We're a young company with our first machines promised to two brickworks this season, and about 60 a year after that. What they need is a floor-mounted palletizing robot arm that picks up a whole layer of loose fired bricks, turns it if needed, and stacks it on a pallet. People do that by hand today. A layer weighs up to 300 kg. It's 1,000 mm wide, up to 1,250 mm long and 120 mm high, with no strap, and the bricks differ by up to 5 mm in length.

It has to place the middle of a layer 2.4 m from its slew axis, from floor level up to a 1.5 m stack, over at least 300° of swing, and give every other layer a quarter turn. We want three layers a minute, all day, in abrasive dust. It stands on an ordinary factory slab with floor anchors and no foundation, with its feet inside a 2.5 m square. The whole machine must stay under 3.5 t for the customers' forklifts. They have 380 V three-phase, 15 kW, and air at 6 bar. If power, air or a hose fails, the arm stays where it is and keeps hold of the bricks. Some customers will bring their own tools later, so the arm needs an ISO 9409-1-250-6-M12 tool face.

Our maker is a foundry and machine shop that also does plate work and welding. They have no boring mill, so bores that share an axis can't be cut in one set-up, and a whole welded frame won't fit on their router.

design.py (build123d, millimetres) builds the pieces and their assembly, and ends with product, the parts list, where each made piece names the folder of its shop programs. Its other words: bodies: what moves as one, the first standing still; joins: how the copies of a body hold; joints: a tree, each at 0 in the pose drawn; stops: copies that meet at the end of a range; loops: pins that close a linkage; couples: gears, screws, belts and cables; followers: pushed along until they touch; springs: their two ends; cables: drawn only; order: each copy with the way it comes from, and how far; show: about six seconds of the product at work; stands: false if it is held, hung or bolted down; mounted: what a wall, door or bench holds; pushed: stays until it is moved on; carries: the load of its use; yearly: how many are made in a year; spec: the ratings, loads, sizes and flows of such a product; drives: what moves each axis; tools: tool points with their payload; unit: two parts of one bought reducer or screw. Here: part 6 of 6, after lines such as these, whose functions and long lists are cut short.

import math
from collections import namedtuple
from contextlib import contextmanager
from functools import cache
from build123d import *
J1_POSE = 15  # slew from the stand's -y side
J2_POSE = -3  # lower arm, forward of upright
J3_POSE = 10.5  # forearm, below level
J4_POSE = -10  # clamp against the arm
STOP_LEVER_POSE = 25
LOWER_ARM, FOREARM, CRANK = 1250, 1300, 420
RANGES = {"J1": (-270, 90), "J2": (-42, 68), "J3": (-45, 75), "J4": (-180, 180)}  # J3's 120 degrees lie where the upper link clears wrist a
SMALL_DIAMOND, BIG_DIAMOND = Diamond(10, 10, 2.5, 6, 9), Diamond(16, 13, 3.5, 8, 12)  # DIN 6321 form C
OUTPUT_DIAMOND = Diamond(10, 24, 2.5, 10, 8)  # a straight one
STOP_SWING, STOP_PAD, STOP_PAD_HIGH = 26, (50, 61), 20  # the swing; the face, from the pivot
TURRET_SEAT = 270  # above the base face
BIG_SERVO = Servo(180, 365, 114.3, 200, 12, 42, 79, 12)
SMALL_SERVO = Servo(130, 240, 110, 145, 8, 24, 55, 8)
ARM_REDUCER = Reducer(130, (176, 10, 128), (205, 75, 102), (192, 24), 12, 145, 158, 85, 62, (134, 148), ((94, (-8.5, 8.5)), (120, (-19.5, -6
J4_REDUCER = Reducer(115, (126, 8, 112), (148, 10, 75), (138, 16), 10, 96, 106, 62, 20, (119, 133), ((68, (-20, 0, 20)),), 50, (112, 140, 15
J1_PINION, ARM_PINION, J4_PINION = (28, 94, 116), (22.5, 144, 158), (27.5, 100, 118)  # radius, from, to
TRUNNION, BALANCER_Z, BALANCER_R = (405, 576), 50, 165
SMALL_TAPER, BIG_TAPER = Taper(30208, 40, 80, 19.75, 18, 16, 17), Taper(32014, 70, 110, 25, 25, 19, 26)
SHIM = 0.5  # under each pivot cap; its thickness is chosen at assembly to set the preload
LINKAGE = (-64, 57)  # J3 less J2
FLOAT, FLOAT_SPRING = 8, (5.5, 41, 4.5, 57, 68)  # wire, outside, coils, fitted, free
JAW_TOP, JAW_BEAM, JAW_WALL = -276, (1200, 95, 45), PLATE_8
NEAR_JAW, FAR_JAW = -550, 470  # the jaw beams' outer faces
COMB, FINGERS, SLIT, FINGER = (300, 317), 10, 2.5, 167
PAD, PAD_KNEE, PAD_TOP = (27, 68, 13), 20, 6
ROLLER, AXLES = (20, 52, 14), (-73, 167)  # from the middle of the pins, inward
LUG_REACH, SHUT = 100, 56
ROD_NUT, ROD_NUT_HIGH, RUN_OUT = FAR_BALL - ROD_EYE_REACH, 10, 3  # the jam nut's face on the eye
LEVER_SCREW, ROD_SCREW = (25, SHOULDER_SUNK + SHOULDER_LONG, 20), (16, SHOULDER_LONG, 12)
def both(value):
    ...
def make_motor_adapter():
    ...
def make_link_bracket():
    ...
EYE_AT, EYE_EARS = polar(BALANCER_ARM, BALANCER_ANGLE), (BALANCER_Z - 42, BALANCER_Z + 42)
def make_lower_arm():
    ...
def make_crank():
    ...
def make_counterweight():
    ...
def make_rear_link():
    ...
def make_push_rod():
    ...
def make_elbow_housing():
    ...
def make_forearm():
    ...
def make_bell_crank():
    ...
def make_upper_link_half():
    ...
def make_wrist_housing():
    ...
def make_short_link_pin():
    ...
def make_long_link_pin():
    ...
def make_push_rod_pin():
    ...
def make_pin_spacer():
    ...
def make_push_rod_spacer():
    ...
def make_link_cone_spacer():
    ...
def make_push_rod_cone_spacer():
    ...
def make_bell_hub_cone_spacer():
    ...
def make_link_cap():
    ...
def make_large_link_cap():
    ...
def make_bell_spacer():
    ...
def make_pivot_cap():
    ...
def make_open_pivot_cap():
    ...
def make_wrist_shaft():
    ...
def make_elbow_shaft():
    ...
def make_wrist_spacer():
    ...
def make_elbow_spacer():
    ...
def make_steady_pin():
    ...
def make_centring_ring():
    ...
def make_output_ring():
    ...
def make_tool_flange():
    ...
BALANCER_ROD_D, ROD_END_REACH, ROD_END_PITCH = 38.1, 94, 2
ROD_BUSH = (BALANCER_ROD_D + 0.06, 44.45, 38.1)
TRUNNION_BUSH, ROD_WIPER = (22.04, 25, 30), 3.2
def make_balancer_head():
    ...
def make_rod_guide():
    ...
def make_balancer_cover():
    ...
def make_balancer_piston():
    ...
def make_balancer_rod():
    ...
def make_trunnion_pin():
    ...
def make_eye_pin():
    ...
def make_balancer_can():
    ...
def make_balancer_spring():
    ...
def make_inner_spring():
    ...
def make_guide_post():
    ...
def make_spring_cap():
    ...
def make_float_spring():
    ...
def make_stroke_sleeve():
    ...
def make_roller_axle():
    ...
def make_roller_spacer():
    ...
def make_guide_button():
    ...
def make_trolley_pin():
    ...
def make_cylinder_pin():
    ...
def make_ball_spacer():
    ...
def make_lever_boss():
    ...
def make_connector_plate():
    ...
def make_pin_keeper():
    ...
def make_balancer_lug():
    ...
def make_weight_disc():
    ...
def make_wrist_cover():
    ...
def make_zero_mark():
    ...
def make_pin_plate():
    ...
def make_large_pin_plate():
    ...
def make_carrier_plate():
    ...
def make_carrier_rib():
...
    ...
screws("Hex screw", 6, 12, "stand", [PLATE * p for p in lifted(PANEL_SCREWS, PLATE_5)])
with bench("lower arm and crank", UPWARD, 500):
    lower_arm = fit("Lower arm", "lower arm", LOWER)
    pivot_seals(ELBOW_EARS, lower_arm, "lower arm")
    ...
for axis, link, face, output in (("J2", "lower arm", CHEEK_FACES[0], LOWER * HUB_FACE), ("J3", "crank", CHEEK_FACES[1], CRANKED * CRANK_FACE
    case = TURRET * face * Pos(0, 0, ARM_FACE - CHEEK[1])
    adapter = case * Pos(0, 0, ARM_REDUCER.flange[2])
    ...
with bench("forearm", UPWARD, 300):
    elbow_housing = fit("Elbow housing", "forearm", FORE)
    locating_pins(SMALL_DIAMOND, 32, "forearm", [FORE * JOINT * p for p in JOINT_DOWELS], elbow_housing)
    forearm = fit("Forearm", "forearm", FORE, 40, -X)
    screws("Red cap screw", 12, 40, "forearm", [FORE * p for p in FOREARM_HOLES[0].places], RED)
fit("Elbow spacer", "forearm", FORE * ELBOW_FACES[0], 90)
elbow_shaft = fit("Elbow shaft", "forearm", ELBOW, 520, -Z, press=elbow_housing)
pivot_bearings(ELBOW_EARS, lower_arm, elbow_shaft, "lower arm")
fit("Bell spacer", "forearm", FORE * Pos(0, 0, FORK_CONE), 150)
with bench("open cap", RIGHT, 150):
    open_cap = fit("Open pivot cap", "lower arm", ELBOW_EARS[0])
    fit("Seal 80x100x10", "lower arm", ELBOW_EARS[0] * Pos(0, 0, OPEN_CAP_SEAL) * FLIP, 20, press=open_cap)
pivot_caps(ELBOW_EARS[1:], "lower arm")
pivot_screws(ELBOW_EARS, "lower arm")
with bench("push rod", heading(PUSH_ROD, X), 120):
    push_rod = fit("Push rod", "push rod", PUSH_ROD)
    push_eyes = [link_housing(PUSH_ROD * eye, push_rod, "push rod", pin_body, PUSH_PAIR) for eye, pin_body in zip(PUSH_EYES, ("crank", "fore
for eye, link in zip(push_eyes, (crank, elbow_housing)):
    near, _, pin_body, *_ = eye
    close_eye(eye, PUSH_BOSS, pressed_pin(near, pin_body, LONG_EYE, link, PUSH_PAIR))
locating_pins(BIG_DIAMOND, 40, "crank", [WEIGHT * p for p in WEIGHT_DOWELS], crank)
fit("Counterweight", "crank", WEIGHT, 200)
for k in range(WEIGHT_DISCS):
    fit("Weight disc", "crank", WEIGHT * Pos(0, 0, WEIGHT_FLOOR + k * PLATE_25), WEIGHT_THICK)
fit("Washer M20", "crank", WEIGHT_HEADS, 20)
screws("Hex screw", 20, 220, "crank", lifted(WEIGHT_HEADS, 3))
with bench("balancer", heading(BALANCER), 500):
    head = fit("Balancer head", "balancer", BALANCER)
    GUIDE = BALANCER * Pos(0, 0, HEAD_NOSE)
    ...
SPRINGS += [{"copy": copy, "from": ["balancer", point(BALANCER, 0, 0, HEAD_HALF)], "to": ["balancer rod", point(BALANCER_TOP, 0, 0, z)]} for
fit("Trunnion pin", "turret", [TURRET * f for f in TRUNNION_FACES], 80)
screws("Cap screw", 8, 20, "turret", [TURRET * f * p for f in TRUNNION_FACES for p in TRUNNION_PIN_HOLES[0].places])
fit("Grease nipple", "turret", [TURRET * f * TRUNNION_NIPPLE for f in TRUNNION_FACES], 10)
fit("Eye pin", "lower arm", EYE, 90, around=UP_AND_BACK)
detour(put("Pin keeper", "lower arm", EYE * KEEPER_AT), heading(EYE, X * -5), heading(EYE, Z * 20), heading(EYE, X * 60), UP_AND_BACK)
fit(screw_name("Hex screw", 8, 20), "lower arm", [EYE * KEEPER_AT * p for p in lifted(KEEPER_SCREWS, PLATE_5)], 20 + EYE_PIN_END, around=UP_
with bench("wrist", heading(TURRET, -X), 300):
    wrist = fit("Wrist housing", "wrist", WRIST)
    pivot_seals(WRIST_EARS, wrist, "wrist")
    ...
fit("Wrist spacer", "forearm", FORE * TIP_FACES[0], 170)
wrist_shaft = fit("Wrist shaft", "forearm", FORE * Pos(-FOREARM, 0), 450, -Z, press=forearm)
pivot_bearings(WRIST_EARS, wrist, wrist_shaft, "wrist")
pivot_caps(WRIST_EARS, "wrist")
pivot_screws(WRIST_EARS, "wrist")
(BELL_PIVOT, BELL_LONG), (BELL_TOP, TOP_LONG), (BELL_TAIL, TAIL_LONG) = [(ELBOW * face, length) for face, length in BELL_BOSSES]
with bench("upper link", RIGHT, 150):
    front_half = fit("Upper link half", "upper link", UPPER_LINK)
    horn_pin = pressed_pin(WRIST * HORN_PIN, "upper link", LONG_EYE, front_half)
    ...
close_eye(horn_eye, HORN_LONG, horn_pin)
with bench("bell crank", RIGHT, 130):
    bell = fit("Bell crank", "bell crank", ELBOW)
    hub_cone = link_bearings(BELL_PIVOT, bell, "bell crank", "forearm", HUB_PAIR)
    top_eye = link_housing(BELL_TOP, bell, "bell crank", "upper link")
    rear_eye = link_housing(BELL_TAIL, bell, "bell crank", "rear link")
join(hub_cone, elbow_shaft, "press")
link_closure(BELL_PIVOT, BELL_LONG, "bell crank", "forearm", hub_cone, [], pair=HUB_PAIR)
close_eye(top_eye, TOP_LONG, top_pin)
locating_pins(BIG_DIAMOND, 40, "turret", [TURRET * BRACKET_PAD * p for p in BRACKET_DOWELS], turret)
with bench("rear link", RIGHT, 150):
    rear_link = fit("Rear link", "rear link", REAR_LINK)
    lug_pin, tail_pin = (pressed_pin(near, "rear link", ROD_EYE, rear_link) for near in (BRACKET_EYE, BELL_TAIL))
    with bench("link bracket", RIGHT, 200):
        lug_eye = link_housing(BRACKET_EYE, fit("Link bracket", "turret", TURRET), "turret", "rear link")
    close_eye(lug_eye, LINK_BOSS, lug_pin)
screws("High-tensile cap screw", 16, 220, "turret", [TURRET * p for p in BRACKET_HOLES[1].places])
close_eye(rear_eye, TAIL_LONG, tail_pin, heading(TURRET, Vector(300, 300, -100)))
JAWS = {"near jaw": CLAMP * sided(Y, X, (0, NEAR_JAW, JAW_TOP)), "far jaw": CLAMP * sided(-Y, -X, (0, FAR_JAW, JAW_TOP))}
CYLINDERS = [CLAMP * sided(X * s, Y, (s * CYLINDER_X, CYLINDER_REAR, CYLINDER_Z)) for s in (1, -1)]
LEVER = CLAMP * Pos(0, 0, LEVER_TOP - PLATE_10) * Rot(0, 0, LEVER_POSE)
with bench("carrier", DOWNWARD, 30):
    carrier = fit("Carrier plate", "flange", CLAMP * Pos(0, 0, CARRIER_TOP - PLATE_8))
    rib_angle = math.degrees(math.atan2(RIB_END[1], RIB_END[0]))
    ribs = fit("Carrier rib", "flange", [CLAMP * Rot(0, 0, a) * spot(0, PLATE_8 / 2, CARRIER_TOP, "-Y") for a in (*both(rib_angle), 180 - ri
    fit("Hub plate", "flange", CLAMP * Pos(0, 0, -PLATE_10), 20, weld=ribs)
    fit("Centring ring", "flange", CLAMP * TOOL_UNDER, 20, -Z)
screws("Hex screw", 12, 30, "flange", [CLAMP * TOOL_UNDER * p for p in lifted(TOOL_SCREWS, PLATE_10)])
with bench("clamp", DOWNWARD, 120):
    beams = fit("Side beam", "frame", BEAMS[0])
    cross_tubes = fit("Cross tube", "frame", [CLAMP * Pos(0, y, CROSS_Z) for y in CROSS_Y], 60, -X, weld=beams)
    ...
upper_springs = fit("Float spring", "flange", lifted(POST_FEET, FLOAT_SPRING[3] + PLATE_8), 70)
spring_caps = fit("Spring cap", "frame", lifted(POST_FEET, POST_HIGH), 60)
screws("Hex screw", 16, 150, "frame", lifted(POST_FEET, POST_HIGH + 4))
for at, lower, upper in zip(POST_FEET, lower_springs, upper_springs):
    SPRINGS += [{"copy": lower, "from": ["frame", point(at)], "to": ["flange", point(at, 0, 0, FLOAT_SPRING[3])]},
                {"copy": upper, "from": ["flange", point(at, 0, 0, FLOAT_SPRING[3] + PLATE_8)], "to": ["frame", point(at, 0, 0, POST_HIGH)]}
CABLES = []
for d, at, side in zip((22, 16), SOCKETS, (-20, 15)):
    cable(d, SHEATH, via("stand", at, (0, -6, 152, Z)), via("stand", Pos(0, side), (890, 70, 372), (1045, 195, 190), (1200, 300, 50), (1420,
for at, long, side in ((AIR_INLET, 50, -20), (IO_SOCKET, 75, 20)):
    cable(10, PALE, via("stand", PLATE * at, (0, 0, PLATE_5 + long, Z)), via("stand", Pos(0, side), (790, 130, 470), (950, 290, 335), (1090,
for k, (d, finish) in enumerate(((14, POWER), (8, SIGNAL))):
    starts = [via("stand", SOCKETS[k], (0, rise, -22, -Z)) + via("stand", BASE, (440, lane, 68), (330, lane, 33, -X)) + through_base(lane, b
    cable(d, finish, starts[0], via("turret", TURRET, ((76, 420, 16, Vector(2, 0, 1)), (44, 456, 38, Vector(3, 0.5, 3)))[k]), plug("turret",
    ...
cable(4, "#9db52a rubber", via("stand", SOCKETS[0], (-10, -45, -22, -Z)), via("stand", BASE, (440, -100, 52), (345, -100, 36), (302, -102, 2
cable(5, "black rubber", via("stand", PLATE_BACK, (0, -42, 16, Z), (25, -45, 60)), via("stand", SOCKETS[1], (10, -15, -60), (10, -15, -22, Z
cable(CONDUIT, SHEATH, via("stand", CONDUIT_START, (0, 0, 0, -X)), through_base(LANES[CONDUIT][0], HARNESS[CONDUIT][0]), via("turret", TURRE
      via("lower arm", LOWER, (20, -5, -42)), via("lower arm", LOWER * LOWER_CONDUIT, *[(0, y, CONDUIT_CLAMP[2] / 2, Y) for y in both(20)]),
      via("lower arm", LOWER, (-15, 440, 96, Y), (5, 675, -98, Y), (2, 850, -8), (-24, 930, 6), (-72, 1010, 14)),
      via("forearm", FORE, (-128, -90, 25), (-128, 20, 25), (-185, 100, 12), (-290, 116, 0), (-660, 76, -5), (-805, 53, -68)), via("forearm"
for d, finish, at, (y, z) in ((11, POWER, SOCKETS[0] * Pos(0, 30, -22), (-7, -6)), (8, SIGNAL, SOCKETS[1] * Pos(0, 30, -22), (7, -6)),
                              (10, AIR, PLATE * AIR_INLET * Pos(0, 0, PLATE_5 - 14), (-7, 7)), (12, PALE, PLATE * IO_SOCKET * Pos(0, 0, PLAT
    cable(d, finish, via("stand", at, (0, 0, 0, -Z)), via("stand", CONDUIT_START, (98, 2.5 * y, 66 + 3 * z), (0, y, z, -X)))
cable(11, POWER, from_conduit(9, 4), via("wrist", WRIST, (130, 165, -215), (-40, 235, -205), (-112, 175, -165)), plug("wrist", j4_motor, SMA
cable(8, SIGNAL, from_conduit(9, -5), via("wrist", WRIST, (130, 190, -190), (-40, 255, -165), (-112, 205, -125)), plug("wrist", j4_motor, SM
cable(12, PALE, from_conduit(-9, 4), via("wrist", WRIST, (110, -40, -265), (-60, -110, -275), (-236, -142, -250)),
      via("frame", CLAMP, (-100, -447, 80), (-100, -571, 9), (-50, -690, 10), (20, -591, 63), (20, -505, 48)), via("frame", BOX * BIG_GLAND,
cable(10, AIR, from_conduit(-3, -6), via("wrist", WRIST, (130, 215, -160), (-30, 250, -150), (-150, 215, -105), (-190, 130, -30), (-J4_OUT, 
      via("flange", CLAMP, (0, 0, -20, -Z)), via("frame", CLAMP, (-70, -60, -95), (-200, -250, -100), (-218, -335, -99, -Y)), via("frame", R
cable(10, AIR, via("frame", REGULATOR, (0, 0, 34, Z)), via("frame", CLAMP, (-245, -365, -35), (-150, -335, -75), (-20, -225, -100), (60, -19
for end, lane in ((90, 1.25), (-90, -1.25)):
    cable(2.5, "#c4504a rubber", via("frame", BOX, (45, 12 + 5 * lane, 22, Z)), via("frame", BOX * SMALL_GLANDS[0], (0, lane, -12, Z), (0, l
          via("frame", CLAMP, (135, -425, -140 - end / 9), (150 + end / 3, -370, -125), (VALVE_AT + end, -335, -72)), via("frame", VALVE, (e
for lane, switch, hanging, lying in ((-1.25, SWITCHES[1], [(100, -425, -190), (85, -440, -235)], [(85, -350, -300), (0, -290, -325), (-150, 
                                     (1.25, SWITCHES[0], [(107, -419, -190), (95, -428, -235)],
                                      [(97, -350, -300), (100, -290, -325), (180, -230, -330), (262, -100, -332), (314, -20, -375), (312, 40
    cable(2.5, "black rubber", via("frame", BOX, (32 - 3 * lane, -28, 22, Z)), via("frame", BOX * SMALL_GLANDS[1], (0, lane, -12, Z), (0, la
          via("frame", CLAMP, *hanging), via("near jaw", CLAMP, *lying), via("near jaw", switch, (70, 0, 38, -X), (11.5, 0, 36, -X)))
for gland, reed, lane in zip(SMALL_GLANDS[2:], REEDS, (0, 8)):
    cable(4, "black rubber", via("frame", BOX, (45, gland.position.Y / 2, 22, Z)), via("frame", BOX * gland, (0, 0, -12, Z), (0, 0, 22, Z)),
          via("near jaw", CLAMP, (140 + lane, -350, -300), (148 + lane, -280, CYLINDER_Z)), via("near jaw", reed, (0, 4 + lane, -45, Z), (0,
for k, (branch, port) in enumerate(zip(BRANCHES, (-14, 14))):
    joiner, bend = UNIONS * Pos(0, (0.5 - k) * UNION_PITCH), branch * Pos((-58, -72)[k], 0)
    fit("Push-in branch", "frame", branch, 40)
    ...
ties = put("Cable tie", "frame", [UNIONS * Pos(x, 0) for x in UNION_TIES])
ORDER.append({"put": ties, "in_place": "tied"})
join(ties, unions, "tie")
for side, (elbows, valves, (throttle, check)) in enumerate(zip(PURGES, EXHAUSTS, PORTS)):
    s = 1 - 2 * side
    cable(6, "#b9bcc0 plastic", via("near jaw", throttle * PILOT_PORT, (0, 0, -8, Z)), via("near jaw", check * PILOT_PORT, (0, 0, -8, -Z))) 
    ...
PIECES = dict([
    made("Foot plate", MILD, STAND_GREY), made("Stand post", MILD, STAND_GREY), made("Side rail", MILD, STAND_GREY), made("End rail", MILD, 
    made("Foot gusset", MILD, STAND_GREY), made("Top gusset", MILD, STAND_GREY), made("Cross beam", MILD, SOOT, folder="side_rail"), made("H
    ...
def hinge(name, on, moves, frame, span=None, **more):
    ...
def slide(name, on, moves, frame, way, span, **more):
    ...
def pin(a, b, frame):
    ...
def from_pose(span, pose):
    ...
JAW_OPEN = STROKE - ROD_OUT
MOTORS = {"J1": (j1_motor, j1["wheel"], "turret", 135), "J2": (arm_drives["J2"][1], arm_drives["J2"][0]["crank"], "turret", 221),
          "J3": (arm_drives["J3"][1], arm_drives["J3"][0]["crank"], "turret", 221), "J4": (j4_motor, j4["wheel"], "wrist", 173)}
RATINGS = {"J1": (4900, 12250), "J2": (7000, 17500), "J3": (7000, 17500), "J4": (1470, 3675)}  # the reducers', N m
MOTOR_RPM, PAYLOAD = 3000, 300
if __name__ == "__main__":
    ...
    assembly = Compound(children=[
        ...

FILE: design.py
        *[place * harness_post() for place in PLACES["Harness post"]],  # Harness post
        *[place * cap_screw(10, 35) for place in PLACES["Cap screw M10x35"]],  # Cap screw M10x35
        *[place * servo_housing(BIG_SERVO) for place in PLACES["7.5 kW motor housing"]],  # 7.5 kW motor housing
        *[place * servo_stator(BIG_SERVO) for place in PLACES["7.5 kW stator"]],  # 7.5 kW stator
        *[place * servo_rotor(BIG_SERVO) for place in PLACES["7.5 kW rotor"]],  # 7.5 kW rotor
        *[place * servo_bearing(BIG_SERVO) for place in PLACES["7.5 kW rotor bearing"]],  # 7.5 kW rotor bearing
        *[place * servo_brake(BIG_SERVO) for place in PLACES["7.5 kW brake"]],  # 7.5 kW brake
        *[place * servo_encoder(BIG_SERVO) for place in PLACES["7.5 kW encoder"]],  # 7.5 kW encoder
        *[place * input_gear(BIG_SERVO, *J1_PINION) for place in PLACES["J1 input gear"]],  # J1 input gear
        *[place * set_screw(6, 6) for place in PLACES["Set screw M6x6"]],  # Set screw M6x6
        *[place * cap_screw(12, 40) for place in PLACES["Cap screw M12x40"]],  # Cap screw M12x40
        *[place * make_connector_plate() for place in PLACES["Connector plate"]],  # Connector plate
        *[place * heavy_socket() for place in PLACES["Heavy-duty socket"]],  # Heavy-duty socket
        *[place * heavy_hood() for place in PLACES["Heavy-duty hood"]],  # Heavy-duty hood
        *[place * cap_screw(4, 8) for place in PLACES["Cap screw M4x8"]],  # Cap screw M4x8
        *[place * bulkhead(22, 50, 10) for place in PLACES["Air inlet"]],  # Air inlet
        *[place * lock_nut(20) for place in PLACES["Lock nut M20"]],  # Lock nut M20
        *[place * bulkhead(26, 75, 0) for place in PLACES["Signal socket"]],  # Signal socket
        *[place * board_spacer() for place in PLACES["Board spacer"]],  # Board spacer
        *[place * make_battery_board() for place in PLACES["Battery board"]],  # Battery board
        *[place * cap_screw(3, 6) for place in PLACES["Cap screw M3x6"]],  # Cap screw M3x6
        *[place * hex_screw(6, 12) for place in PLACES["Hex screw M6x12"]],  # Hex screw M6x12
        *[place * make_lower_arm() for place in PLACES["Lower arm"]],  # Lower arm
        *[place * lip_seal(80, 100, 10) for place in PLACES["Seal 80x100x10"]],  # Seal 80x100x10
        *[place * conduit_clamp() for place in PLACES["Conduit clamp"]],  # Conduit clamp
        *[place * stop_buffer() for place in PLACES["Buffer"]],  # Buffer
        *[place * sealing_cap() for place in PLACES["Sealing cap"]],  # Sealing cap
        *[place * steady_ring(True) for place in PLACES["Steady bearing outer ring"]],  # Steady bearing outer ring
        *[place * steady_ring(False) for place in PLACES["Steady bearing inner ring"]],  # Steady bearing inner ring
        *[place * make_crank() for place in PLACES["Crank"]],  # Crank
        *[place * make_steady_pin() for place in PLACES["Steady pin"]],  # Steady pin
        *[place * reducer_case(ARM_REDUCER) for place in PLACES["Arm reducer case"]],  # Arm reducer case
        *[place * reducer_bearing(ARM_REDUCER) for place in PLACES["Arm main bearing"]],  # Arm main bearing
        *[place * reducer_carrier(ARM_REDUCER) for place in PLACES["Arm reducer carrier"]],  # Arm reducer carrier
        *[place * reducer_disc(ARM_REDUCER) for place in PLACES["Arm cycloid disc"]],  # Arm cycloid disc
        *[place * reducer_crank(ARM_REDUCER) for place in PLACES["Arm reducer crankshaft"]],  # Arm reducer crankshaft
        *[place * cap_screw(16, 160) for place in PLACES["High-tensile cap screw M16x160"]],  # High-tensile cap screw M16x160
        *[place * make_motor_adapter() for place in PLACES["Motor adapter"]],  # Motor adapter
        *[place * cap_screw(12, 70) for place in PLACES["Cap screw M12x70"]],  # Cap screw M12x70
        *[place * input_gear(BIG_SERVO, *ARM_PINION) for place in PLACES["Arm input gear"]],  # Arm input gear
        *[place * make_elbow_housing() for place in PLACES["Elbow housing"]],  # Elbow housing
        *[place * dowel(10, 32) for place in PLACES["Dowel 10x32"]],  # Dowel 10x32
        *[place * diamond_pin(SMALL_DIAMOND) for place in PLACES["Diamond pin 10x10"]],  # Diamond pin 10x10
        *[place * make_forearm() for place in PLACES["Forearm"]],  # Forearm
        *[place * make_elbow_spacer() for place in PLACES["Elbow spacer"]],  # Elbow spacer
        *[place * make_elbow_shaft() for place in PLACES["Elbow shaft"]],  # Elbow shaft
        *[place * taper_cone(BIG_TAPER) for place in PLACES["Cone 32014"]],  # Cone 32014
        *[place * taper_cup(BIG_TAPER) for place in PLACES["Cup 32014"]],  # Cup 32014
        *[place * make_bell_spacer() for place in PLACES["Bell spacer"]],  # Bell spacer
        *[place * plain_ring(90, BIG_TAPER.od - 0.2, SHIM) for place in PLACES["Shim"]],  # Shim
        *[place * make_open_pivot_cap() for place in PLACES["Open pivot cap"]],  # Open pivot cap
        *[place * lip_seal(60, 80, 8) for place in PLACES["Seal 60x80x8"]],  # Seal 60x80x8
        *[place * make_pivot_cap() for place in PLACES["Pivot cap"]],  # Pivot cap
        *[place * cap_screw(10, 30) for place in PLACES["Red cap screw M10x30"]],  # Red cap screw M10x30
        *[place * make_push_rod() for place in PLACES["Push rod"]],  # Push rod
        *[place * lip_seal(90, 110, 10) for place in PLACES["Seal 90x110x10"]],  # Seal 90x110x10
        *[place * make_push_rod_spacer() for place in PLACES["Push rod spacer"]],  # Push rod spacer
        *[place * make_push_rod_pin() for place in PLACES["Push rod pin"]],  # Push rod pin
        *[place * make_push_rod_cone_spacer() for place in PLACES["Push rod cone spacer"]],  # Push rod cone spacer
        *[place * make_large_pin_plate() for place in PLACES["Large pin plate"]],  # Large pin plate
        *[place * hex_screw(10, 30) for place in PLACES["Hex screw M10x30"]],  # Hex screw M10x30
        *[place * make_large_link_cap() for place in PLACES["Large link cap"]],  # Large link cap
        *[place * taper_cup(SMALL_TAPER) for place in PLACES["Cup 30208"]],  # Cup 30208
        *[place * taper_cone(SMALL_TAPER) for place in PLACES["Cone 30208"]],  # Cone 30208
        *[place * make_pin_spacer() for place in PLACES["Pin spacer"]],  # Pin spacer
        *[place * make_long_link_pin() for place in PLACES["Long link pin"]],  # Long link pin
        *[place * make_link_cone_spacer() for place in PLACES["Link cone spacer"]],  # Link cone spacer
        *[place * make_pin_plate() for place in PLACES["Pin plate"]],  # Pin plate
        *[place * make_link_cap() for place in PLACES["Link cap"]],  # Link cap
        *[place * cap_screw(6, 16) for place in PLACES["Cap screw M6x16"]],  # Cap screw M6x16
        *[place * make_counterweight() for place in PLACES["Counterweight"]],  # Counterweight
        *[place * make_weight_disc() for place in PLACES["Weight disc"]],  # Weight disc
        *[place * dowel(16, 40) for place in PLACES["Dowel 16x40"]],  # Dowel 16x40
        *[place * diamond_pin(BIG_DIAMOND) for place in PLACES["Diamond pin 16x13"]],  # Diamond pin 16x13
        *[place * hex_screw(20, 220) for place in PLACES["Hex screw M20x220"]],  # Hex screw M20x220
        *[place * make_balancer_head() for place in PLACES["Balancer head"]],  # Balancer head
        *[place * make_rod_guide() for place in PLACES["Rod guide"]],  # Rod guide
        *[place * cap_screw(10, 30) for place in PLACES["Cap screw M10x30"]],  # Cap screw M10x30
        *[place * plain_ring(*ROD_BUSH) for place in PLACES["Rod bush"]],  # Rod bush
        *[place * make_inner_spring() for place in PLACES["Inner spring"]],  # Inner spring
        *[place * make_balancer_spring() for place in PLACES["Balancer spring"]],  # Balancer spring
        *[place * make_balancer_rod() for place in PLACES["Balancer rod"]],  # Balancer rod
        *[place * make_balancer_piston() for place in PLACES["Balancer piston"]],  # Balancer piston
        *[place * hex_screw(20, 50) for place in PLACES["Hex screw M20x50"]],  # Hex screw M20x50
        *[place * make_balancer_can() for place in PLACES["Balancer can"]],  # Balancer can
        *[place * make_balancer_cover() for place in PLACES["Balancer cover"]],  # Balancer cover
        *[place * make_balancer_lug() for place in PLACES["Balancer lug"]],  # Balancer lug
        *[place * screw_plug(20, 14) for place in PLACES["Jack plug"]],  # Jack plug
        *[place * plain_ring(*TRUNNION_BUSH) for place in PLACES["Bush 22x25x30"]],  # Bush 22x25x30
        *[place * plain_ring(BALANCER_ROD_D, ROD_BUSH[1], ROD_WIPER) for place in PLACES["Rod wiper"]],  # Rod wiper
        *[place * rod_end() for place in PLACES["Rod end"]],  # Rod end
        *[place * nut(24, 12) for place in PLACES["Thin nut M24"]],  # Thin nut M24
        *[place * make_trunnion_pin() for place in PLACES["Trunnion pin"]],  # Trunnion pin
        *[place * cap_screw(8, 20) for place in PLACES["Cap screw M8x20"]],  # Cap screw M8x20
        *[place * make_eye_pin() for place in PLACES["Eye pin"]],  # Eye pin
        *[place * make_pin_keeper() for place in PLACES["Pin keeper"]],  # Pin keeper
        *[place * hex_screw(8, 20) for place in PLACES["Hex screw M8x20"]],  # Hex screw M8x20
        *[place * make_bell_crank() for place in PLACES["Bell crank"]],  # Bell crank
        *[place * lip_seal(80, 110, 10) for place in PLACES["Seal 80x110x10"]],  # Seal 80x110x10
        *[place * make_bell_hub_cone_spacer() for place in PLACES["Bell hub cone spacer"]],  # Bell hub cone spacer
        *[place * make_link_bracket() for place in PLACES["Link bracket"]],  # Link bracket
        *[place * make_rear_link() for place in PLACES["Rear link"]],  # Rear link
        *[place * make_short_link_pin() for place in PLACES["Short link pin"]],  # Short link pin
        *[place * make_link_cap() for place in PLACES["Grey link cap"]],  # Grey link cap
        *[place * cap_screw(16, 220) for place in PLACES["High-tensile cap screw M16x220"]],  # High-tensile cap screw M16x220
        *[place * make_wrist_housing() for place in PLACES["Wrist housing"]],  # Wrist housing
        *[place * reducer_case(J4_REDUCER) for place in PLACES["J4 reducer case"]],  # J4 reducer case
        *[place * reducer_bearing(J4_REDUCER) for place in PLACES["J4 main bearing"]],  # J4 main bearing
        *[place * reducer_carrier(J4_REDUCER) for place in PLACES["J4 reducer carrier"]],  # J4 reducer carrier
        *[place * reducer_disc(J4_REDUCER) for place in PLACES["J4 cycloid disc"]],  # J4 cycloid disc
        *[place * reducer_crank(J4_REDUCER) for place in PLACES["J4 reducer crankshaft"]],  # J4 reducer crankshaft
        *[place * reducer_wheel(J4_REDUCER) for place in PLACES["J4 centre gear"]],  # J4 centre gear
        *[place * cap_screw(10, 80) for place in PLACES["Red cap screw M10x80"]],  # Red cap screw M10x80
        *[place * make_output_ring() for place in PLACES["Output ring"]],  # Output ring
        *[place * make_tool_flange() for place in PLACES["Tool flange"]],  # Tool flange
        *[place * cap_screw(12, 40) for place in PLACES["High-tensile cap screw M12x40"]],  # High-tensile cap screw M12x40
        *[place * dowel(12, 24) for place in PLACES["Dowel 12x24"]],  # Dowel 12x24
        *[place * diamond_pin(OUTPUT_DIAMOND) for place in PLACES["Diamond pin 10x24"]],  # Diamond pin 10x24
        *[place * make_zero_mark() for place in PLACES["Zero mark"]],  # Zero mark
        *[place * hex_screw(4, 10) for place in PLACES["Hex screw M4x10"]],  # Hex screw M4x10
        *[place * servo_housing(SMALL_SERVO) for place in PLACES["3 kW motor housing"]],  # 3 kW motor housing
        *[place * servo_stator(SMALL_SERVO) for place in PLACES["3 kW stator"]],  # 3 kW stator
        *[place * servo_rotor(SMALL_SERVO) for place in PLACES["3 kW rotor"]],  # 3 kW rotor
        *[place * servo_bearing(SMALL_SERVO) for place in PLACES["3 kW rotor bearing"]],  # 3 kW rotor bearing
        *[place * servo_brake(SMALL_SERVO) for place in PLACES["3 kW brake"]],  # 3 kW brake
        *[place * servo_encoder(SMALL_SERVO) for place in PLACES["3 kW encoder"]],  # 3 kW encoder
        *[place * input_gear(SMALL_SERVO, *J4_PINION) for place in PLACES["J4 input gear"]],  # J4 input gear
        *[place * cap_screw(8, 30) for place in PLACES["Cap screw M8x30"]],  # Cap screw M8x30
        *[place * make_wrist_cover() for place in PLACES["Wrist cover"]],  # Wrist cover
        *[place * cap_screw(6, 16) for place in PLACES["Red cap screw M6x16"]],  # Red cap screw M6x16
        *[place * make_wrist_spacer() for place in PLACES["Wrist spacer"]],  # Wrist spacer
        *[place * make_wrist_shaft() for place in PLACES["Wrist shaft"]],  # Wrist shaft
        *[place * make_upper_link_half() for place in PLACES["Upper link half"]],  # Upper link half
        *[place * dowel(8, 32) for place in PLACES["Dowel 8x32"]],  # Dowel 8x32
        *[place * cap_screw(12, 60) for place in PLACES["Red cap screw M12x60"]],  # Red cap screw M12x60
        *[place * nut(12) for place in PLACES["Nut M12"]],  # Nut M12
        *[place * make_carrier_plate() for place in PLACES["Carrier plate"]],  # Carrier plate
        *[place * make_carrier_rib() for place in PLACES["Carrier rib"]],  # Carrier rib
        *[place * make_hub_plate() for place in PLACES["Hub plate"]],  # Hub plate
        *[place * make_centring_ring() for place in PLACES["Centring ring"]],  # Centring ring
        *[place * hex_screw(12, 30) for place in PLACES["Hex screw M12x30"]],  # Hex screw M12x30
        *[place * make_side_beam() for place in PLACES["Side beam"]],  # Side beam
        *[place * make_cross_tube() for place in PLACES["Cross tube"]],  # Cross tube
        *[place * make_pivot_tube() for place in PLACES["Pivot tube"]],  # Pivot tube
        *[place * make_beam_rib() for place in PLACES["Beam rib"]],  # Beam rib
        *[place * make_post_block() for place in PLACES["Post block"]],  # Post block
        *[place * make_lever_boss() for place in PLACES["Lever boss"]],  # Lever boss
        *[place * make_valve_pad() for place in PLACES["Valve pad"]],  # Valve pad
        *[place * make_box_bracket() for place in PLACES["Box bracket"]],  # Box bracket
        *[place * make_track() for place in PLACES["Track"]],  # Track
        *[place * sunk_screw(6, 16) for place in PLACES["Countersunk screw M6x16"]],  # Countersunk screw M6x16
        *[place * nyloc_nut(6) for place in PLACES["Nyloc nut M6"]],  # Nyloc nut M6
        *[place * make_trolley_plate() for place in PLACES["Trolley plate"]],  # Trolley plate
        *[place * make_roller_axle() for place in PLACES["Roller axle"]],  # Roller axle
        *[place * plain_ring(*ROLLER) for place in PLACES["Track roller"]],  # Track roller
        *[place * make_roller_spacer() for place in PLACES["Roller spacer"]],  # Roller spacer
        *[place * circlip() for place in PLACES["Circlip 20"]],  # Circlip 20
        *[place * make_guide_button() for place in PLACES["Guide button"]],  # Guide button
        *[place * make_track_plug() for place in PLACES["Track plug"]],  # Track plug
        *[place * cap_screw(5, 12) for place in PLACES["Cap screw M5x12"]],  # Cap screw M5x12
        *[place * make_track_cap() for place in PLACES["Track cap"]],  # Track cap
        *[place * make_track_flap() for place in PLACES["Track flap"]],  # Track flap
        *[place * cap_screw(4, 5) for place in PLACES["Cap screw M4x5"]],  # Cap screw M4x5
        *[place * tie_mount() for place in PLACES["Tie mount"]],  # Tie mount
        *[place * cap_screw(6, 20) for place in PLACES["Cap screw M6x20"]],  # Cap screw M6x20
        *[place * hole_plug() for place in PLACES["Hole plug"]],  # Hole plug
        *[place * push_in_elbow() for place in PLACES["Purge elbow"]],  # Purge elbow
        *[place * make_jaw_beam() for place in PLACES["Jaw beam"]],  # Jaw beam
        *[place * make_jaw_end_plate() for place in PLACES["Jaw end plate"]],  # Jaw end plate
        *[place * make_near_carriage_plate() for place in PLACES["Near carriage plate"]],  # Near carriage plate
        *[place * make_jaw_gusset() for place in PLACES["Jaw gusset"]],  # Jaw gusset
        *[place * make_jaw_lug() for place in PLACES["Jaw lug"]],  # Jaw lug
        *[place * make_long_jaw_lug() for place in PLACES["Long jaw lug"]],  # Long jaw lug
        *[place * make_long_rod_tab() for place in PLACES["Long rod tab"]],  # Long rod tab
        *[place * make_comb() for place in PLACES["Comb"]],  # Comb
        *[place * cap_screw(8, 25) for place in PLACES["Orange cap screw M8x25"]],  # Orange cap screw M8x25
        *[place * make_finger_pad() for place in PLACES["Finger pad"]],  # Finger pad
        *[place * sunk_screw(5, 20) for place in PLACES["Countersunk screw M5x20"]],  # Countersunk screw M5x20
        *[place * sunk_screw(5, 16) for place in PLACES["Countersunk screw M5x16"]],  # Countersunk screw M5x16
        *[place * make_trolley_pin() for place in PLACES["Trolley pin"]],  # Trolley pin
        *[place * cylinder_barrel() for place in PLACES["Cylinder barrel"]],  # Cylinder barrel
        *[place * cylinder_rod() for place in PLACES["Cylinder rod"]],  # Cylinder rod
        *[place * reed_switch() for place in PLACES["Reed switch"]],  # Reed switch
        *[place * make_stroke_sleeve() for place in PLACES["Stroke sleeve"]],  # Stroke sleeve
        *[place * set_screw(6, 12) for place in PLACES["Set screw M6x12"]],  # Set screw M6x12
        *[place * swivel_flange() for place in PLACES["Swivel flange"]],  # Swivel flange
        *[place * nut(20, ROD_NUT_HIGH) for place in PLACES["Rod nut M20x1.5"]],  # Rod nut M20x1.5
        *[place * rod_eye() for place in PLACES["Rod eye"]],  # Rod eye
        *[place * make_ball_spacer() for place in PLACES["Ball spacer"]],  # Ball spacer
        *[place * make_cylinder_pin() for place in PLACES["Cylinder pin"]],  # Cylinder pin
        *[place * plain_ring(10.5, 30, 2.5) for place in PLACES["Large washer M10"]],  # Large washer M10
        *[place * hex_screw(10, 20) for place in PLACES["Hex screw M10x20"]],  # Hex screw M10x20

        *[place * port_valve(False) for place in PLACES["Throttle valve"]],  # Throttle valve
        *[place * port_valve(True) for place in PLACES["Pilot check valve"]],  # Pilot check valve
        *[place * pressure_switch() for place in PLACES["Pressure switch"]],  # Pressure switch
        *[place * exhaust_valve() for place in PLACES["Quick-exhaust valve"]],  # Quick-exhaust valve
        *[place * make_far_carriage_plate() for place in PLACES["Far carriage plate"]],  # Far carriage plate
        *[place * make_short_rod_tab() for place in PLACES["Short rod tab"]],  # Short rod tab
        *[place * make_centring_lever() for place in PLACES["Centring lever"]],  # Centring lever
        *[place * shoulder_screw(*LEVER_SCREW) for place in PLACES["Shoulder screw 25x30"]],  # Shoulder screw 25x30
        *[place * make_centring_rod() for place in PLACES["Centring rod"]],  # Centring rod
        *[place * shoulder_screw(*ROD_SCREW) for place in PLACES["Shoulder screw 16x10"]],  # Shoulder screw 16x10
        *[place * nut(12, 6) for place in PLACES["Thin nut M12"]],  # Thin nut M12
        *[place * junction_box() for place in PLACES["Junction box"]],  # Junction box
        *[place * cable_gland(25, 12) for place in PLACES["Cable gland M25"]],  # Cable gland M25
        *[place * lock_nut(25) for place in PLACES["Lock nut M25"]],  # Lock nut M25
        *[place * cable_gland(16, 5) for place in PLACES["Cable gland M16"]],  # Cable gland M16
        *[place * lock_nut(16) for place in PLACES["Lock nut M16"]],  # Lock nut M16
        *[place * make_clamp_board() for place in PLACES["Clamp board"]],  # Clamp board
        *[place * cap_screw(3, 8) for place in PLACES["Cap screw M3x8"]],  # Cap screw M3x8
        *[place * junction_lid() for place in PLACES["Junction box lid"]],  # Junction box lid
        *[place * cap_screw(4, 16) for place in PLACES["Cap screw M4x16"]],  # Cap screw M4x16
        *[place * hex_screw(5, 8) for place in PLACES["Hex screw M5x8"]],  # Hex screw M5x8
        *[place * air_valve() for place in PLACES["Air valve"]],  # Air valve
        *[place * cap_screw(4, 40) for place in PLACES["Cap screw M4x40"]],  # Cap screw M4x40
        *[place * non_return_valve() for place in PLACES["Non-return valve"]],  # Non-return valve
        *[place * air_regulator() for place in PLACES["Air regulator"]],  # Air regulator
        *[place * cap_screw(5, 35) for place in PLACES["Cap screw M5x35"]],  # Cap screw M5x35
        *[place * nyloc_nut(5) for place in PLACES["Nyloc nut M5"]],  # Nyloc nut M5
        *[place * make_guide_post() for place in PLACES["Guide post"]],  # Guide post
        *[place * make_float_spring() for place in PLACES["Float spring"]],  # Float spring
        *[place * make_spring_cap() for place in PLACES["Spring cap"]],  # Spring cap
        *[place * hex_screw(16, 150) for place in PLACES["Hex screw M16x150"]],  # Hex screw M16x150
        *[place * push_in_branch() for place in PLACES["Push-in branch"]],  # Push-in branch
        *[place * cap_screw(3, 25) for place in PLACES["Cap screw M3x25"]],  # Cap screw M3x25
        *[place * push_in_tee() for place in PLACES["Push-in tee"]],  # Push-in tee
        *[place * push_in_union() for place in PLACES["Push-in union"]],  # Push-in union
        *[place * push_in_bend() for place in PLACES["Push-in bend"]],  # Push-in bend
        *[place * cable_tie() for place in PLACES["Cable tie"]],  # Cable tie
    ])

product = {
    "name": "Four-axis brick palletizing robot with comb clamp",
    "yearly": 60,
    "pieces": PIECES,
    "bodies": BODIES,
    "joins": JOINS,
    "joints": [
        hinge("J1", "stand", "turret", BASE * Pos(0, 0, TURRET_SEAT), from_pose(RANGES["J1"], J1_POSE)),
        hinge("J2", "turret", "lower arm", SHOULDER, from_pose(RANGES["J2"], J2_POSE)),
        # The controller, and behind it two buffers, keep J3 less J2 within LINKAGE, so J3 has its whole range with J2 near 18.
        hinge("J3", "turret", "crank", SHOULDER, from_pose(RANGES["J3"], J3_POSE), after={"J2": RANGES["J3"][1] - LINKAGE[1] - J2_POSE}),
        hinge("elbow", "lower arm", "forearm", ELBOW),
        hinge("push rod pin", "crank", "push rod", PUSH_ROD),
        hinge("bell pivot", "forearm", "bell crank", BELL_PIVOT),
        hinge("rear link pin", "turret", "rear link", REAR_LINK),
        hinge("wrist pivot", "forearm", "wrist", WRIST),
        hinge("upper link pin", "bell crank", "upper link", UPPER_LINK * Pos(FOREARM, 0)),
        hinge("J4", "wrist", "flange", CLAMP, from_pose(RANGES["J4"], J4_POSE)),
        *(hinge(f"{axis} rotor", on, f"{axis} rotor", motor["at"]) for axis, (motor, _, on, _) in MOTORS.items()),
        hinge("trunnions", "turret", "balancer", TURRET * Pos(*TRUNNION, BALANCER_Z)),
        slide("balancer stroke", "balancer", "balancer rod", BALANCER, Z, (-160, 5)),
        hinge("stop swing", "stand", "stop lever", STOP_AT, from_pose(both(STOP_SWING), STOP_LEVER_POSE)),
        slide("float", "flange", "frame", CLAMP, Z, both(FLOAT)),
        slide("near jaw travel", "frame", "near jaw", JAWS["near jaw"], -X, (-SHUT / 2, JAW_OPEN / 2)),
        slide("jaws", "near jaw", "far jaw", CYLINDERS[0], Z, (-SHUT, JAW_OPEN)),
        hinge("lever pivot", "frame", "lever", LEVER),
        hinge("near rod pin", "lever", "near rod", CENTRING_RODS[0]),
        hinge("far rod pin", "lever", "far rod", CENTRING_RODS[1]),
    ],
    "loops": [pin("push rod", "forearm", PUSH_ROD * Pos(0, LOWER_ARM)), pin("rear link", "bell crank", REAR_LINK * Pos(0, LOWER_ARM)), pin("upper link", "wrist", UPPER_LINK),
              pin("balancer rod", "lower arm", LOWER * Pos(*EYE_AT, BALANCER_Z)),
              pin("near rod", "near jaw", CENTRING_RODS[0] * Pos(SYNC_ROD, 0)), pin("far rod", "far jaw", CENTRING_RODS[1] * Pos(SYNC_ROD, 0))],
    "couples": [{"follows": f"{axis} rotor", "drive": axis, "ratio": ratio, "between": [motor["gear"][0], wheel[0]], "unit": True} for axis, (motor, wheel, _, ratio) in MOTORS.items()],
    "stops": [{"joint": "float", "at": -FLOAT, "between": [spring_caps[0], carrier[0]]}, {"joint": "float", "at": FLOAT, "between": [guide_posts[0], carrier[0]]},
              {"joint": "jaws", "at": -SHUT, "between": [sleeves[0], cylinders[0]]}, {"joint": "jaws", "at": JAW_OPEN, "between": [piston_rods[0], cylinders[0]]},
              *({"joint": "stop swing", "at": end - STOP_LEVER_POSE, "between": [stop_lever[0], pad]} for end, pad in zip(both(STOP_SWING), stop_pads))],
    "followers": [{"joint": "stop swing", "between": [stop_lever[0], stop_cam[0]], "pushed": True}],
    "springs": SPRINGS,
    # Supply, from the control cabinet: 3 x 380 V, 15 kW, to four servo drives; 24 V, 6 A, for brakes and valve; 5 V, 1 A, for encoders. Their fuses are in the cabinet.
    # Power hood (40 A contacts): J1, J2, J3 by 4 x 4 + 2 x 1 mm2 each (24 A rated, 56 A for 3 s, brake 24 V 1.1 A); J4 by 4 x 1.5 + 2 x 0.75 mm2 in the conduit (9 A rated, 26 A for 3 s, brake 0.8 A).
    # Protective earth: a core in each motor lead, and 6 mm2 from the power hood to a screw in the stand.
    # Each brake has its own output on its drive. The two-channel stop button drops the drives' contactor and their safe torque off, and the brakes fall in.
    # Signal hood: four encoder pairs with 5 V; the battery board keeps their turn counts on 3.6 V, 0.1 mA, while the supply is off.
    # Signal socket: 24 V, 1 A, through the conduit and the pale lead to the clamp board, which feeds both valve coils (0.13 A each) and returns both reed switches and the two pressure switches, wired in series, to three inputs.
    # Air inlet: 6 bar through the conduit and the J4 bore to the regulator, the non-return valve and the valve.
    # A pilot check valve in each gripping port locks the air in its cylinder until the opening line is under pressure: the pack is held if power, air or a tube fails.
    # A pressure switch on each cylinder reads that locked air; under 5 bar in either, the controller doesn't lift, or sets the pack down. A 120 high layer would fold at 2.5 bar.
    "cables": CABLES,
    # With the full pack, weight asks 11000 N m of J2 at full reach, of which the balancer takes 5500, and 6600 N m of J3 with the forearm level.
    "drives": [*({"joint": axis, "by": [motor["stator"][0], motor["rotor"][0]], "rated": RATINGS[axis][0], "peak": RATINGS[axis][1], "speed": round(6 * MOTOR_RPM / ratio), "brake": True}
                 for axis, (motor, _, _, ratio) in MOTORS.items()),
               {"joint": "jaws", "by": [cylinders[0], piston_rods[0]], "rated": 8800, "peak": 8800, "speed": 300}],
    "tools": [{"on": "Jaw beam-1", "at": point(CLAMP, 0, (NEAR_JAW + FAR_JAW) / 2, JAW_TOP - COMB[1] + PAD_KNEE), "payload_kg": PAYLOAD}],
    "order": ORDER,
    "show": [{"move": {"jaws": 200, "J2": 20, "J3": 0}, "seconds": 1},
             {"move": {"J2": 35, "J3": 28}, "seconds": 1},
             {"move": {"jaws": 0}, "seconds": 0.5},
             {"move": {"J2": 10, "J3": -5}, "seconds": 1},
             {"move": {"J1": -110, "J4": 100}, "seconds": 1.5},
             {"move": {"J2": 40, "J3": 22}, "seconds": 1},
             {"move": {"jaws": 200}, "seconds": 0.5},
             {"move": {"J2": 0, "J3": 0}, "seconds": 1},
             {"move": {"J1": 0, "J4": 0, "jaws": 0}, "seconds": 1.5}],
    # The pack hangs between the eighty pads, which at 6 bar hold 2.4 times its weight before it folds, and three times before it slips; its load is put on the jaw beams
    "carries": [{"on": ["Jaw beam-1", "Jaw beam-2"], "newtons": 9.81 * PAYLOAD}],
    "stands": False,  # it is anchored, and works inside a fence that belongs to the plant
    "mounted": [*feet, *anchors],
    "spec": {"grams": 2800000, "volts": 380, "watts": 15000},
}
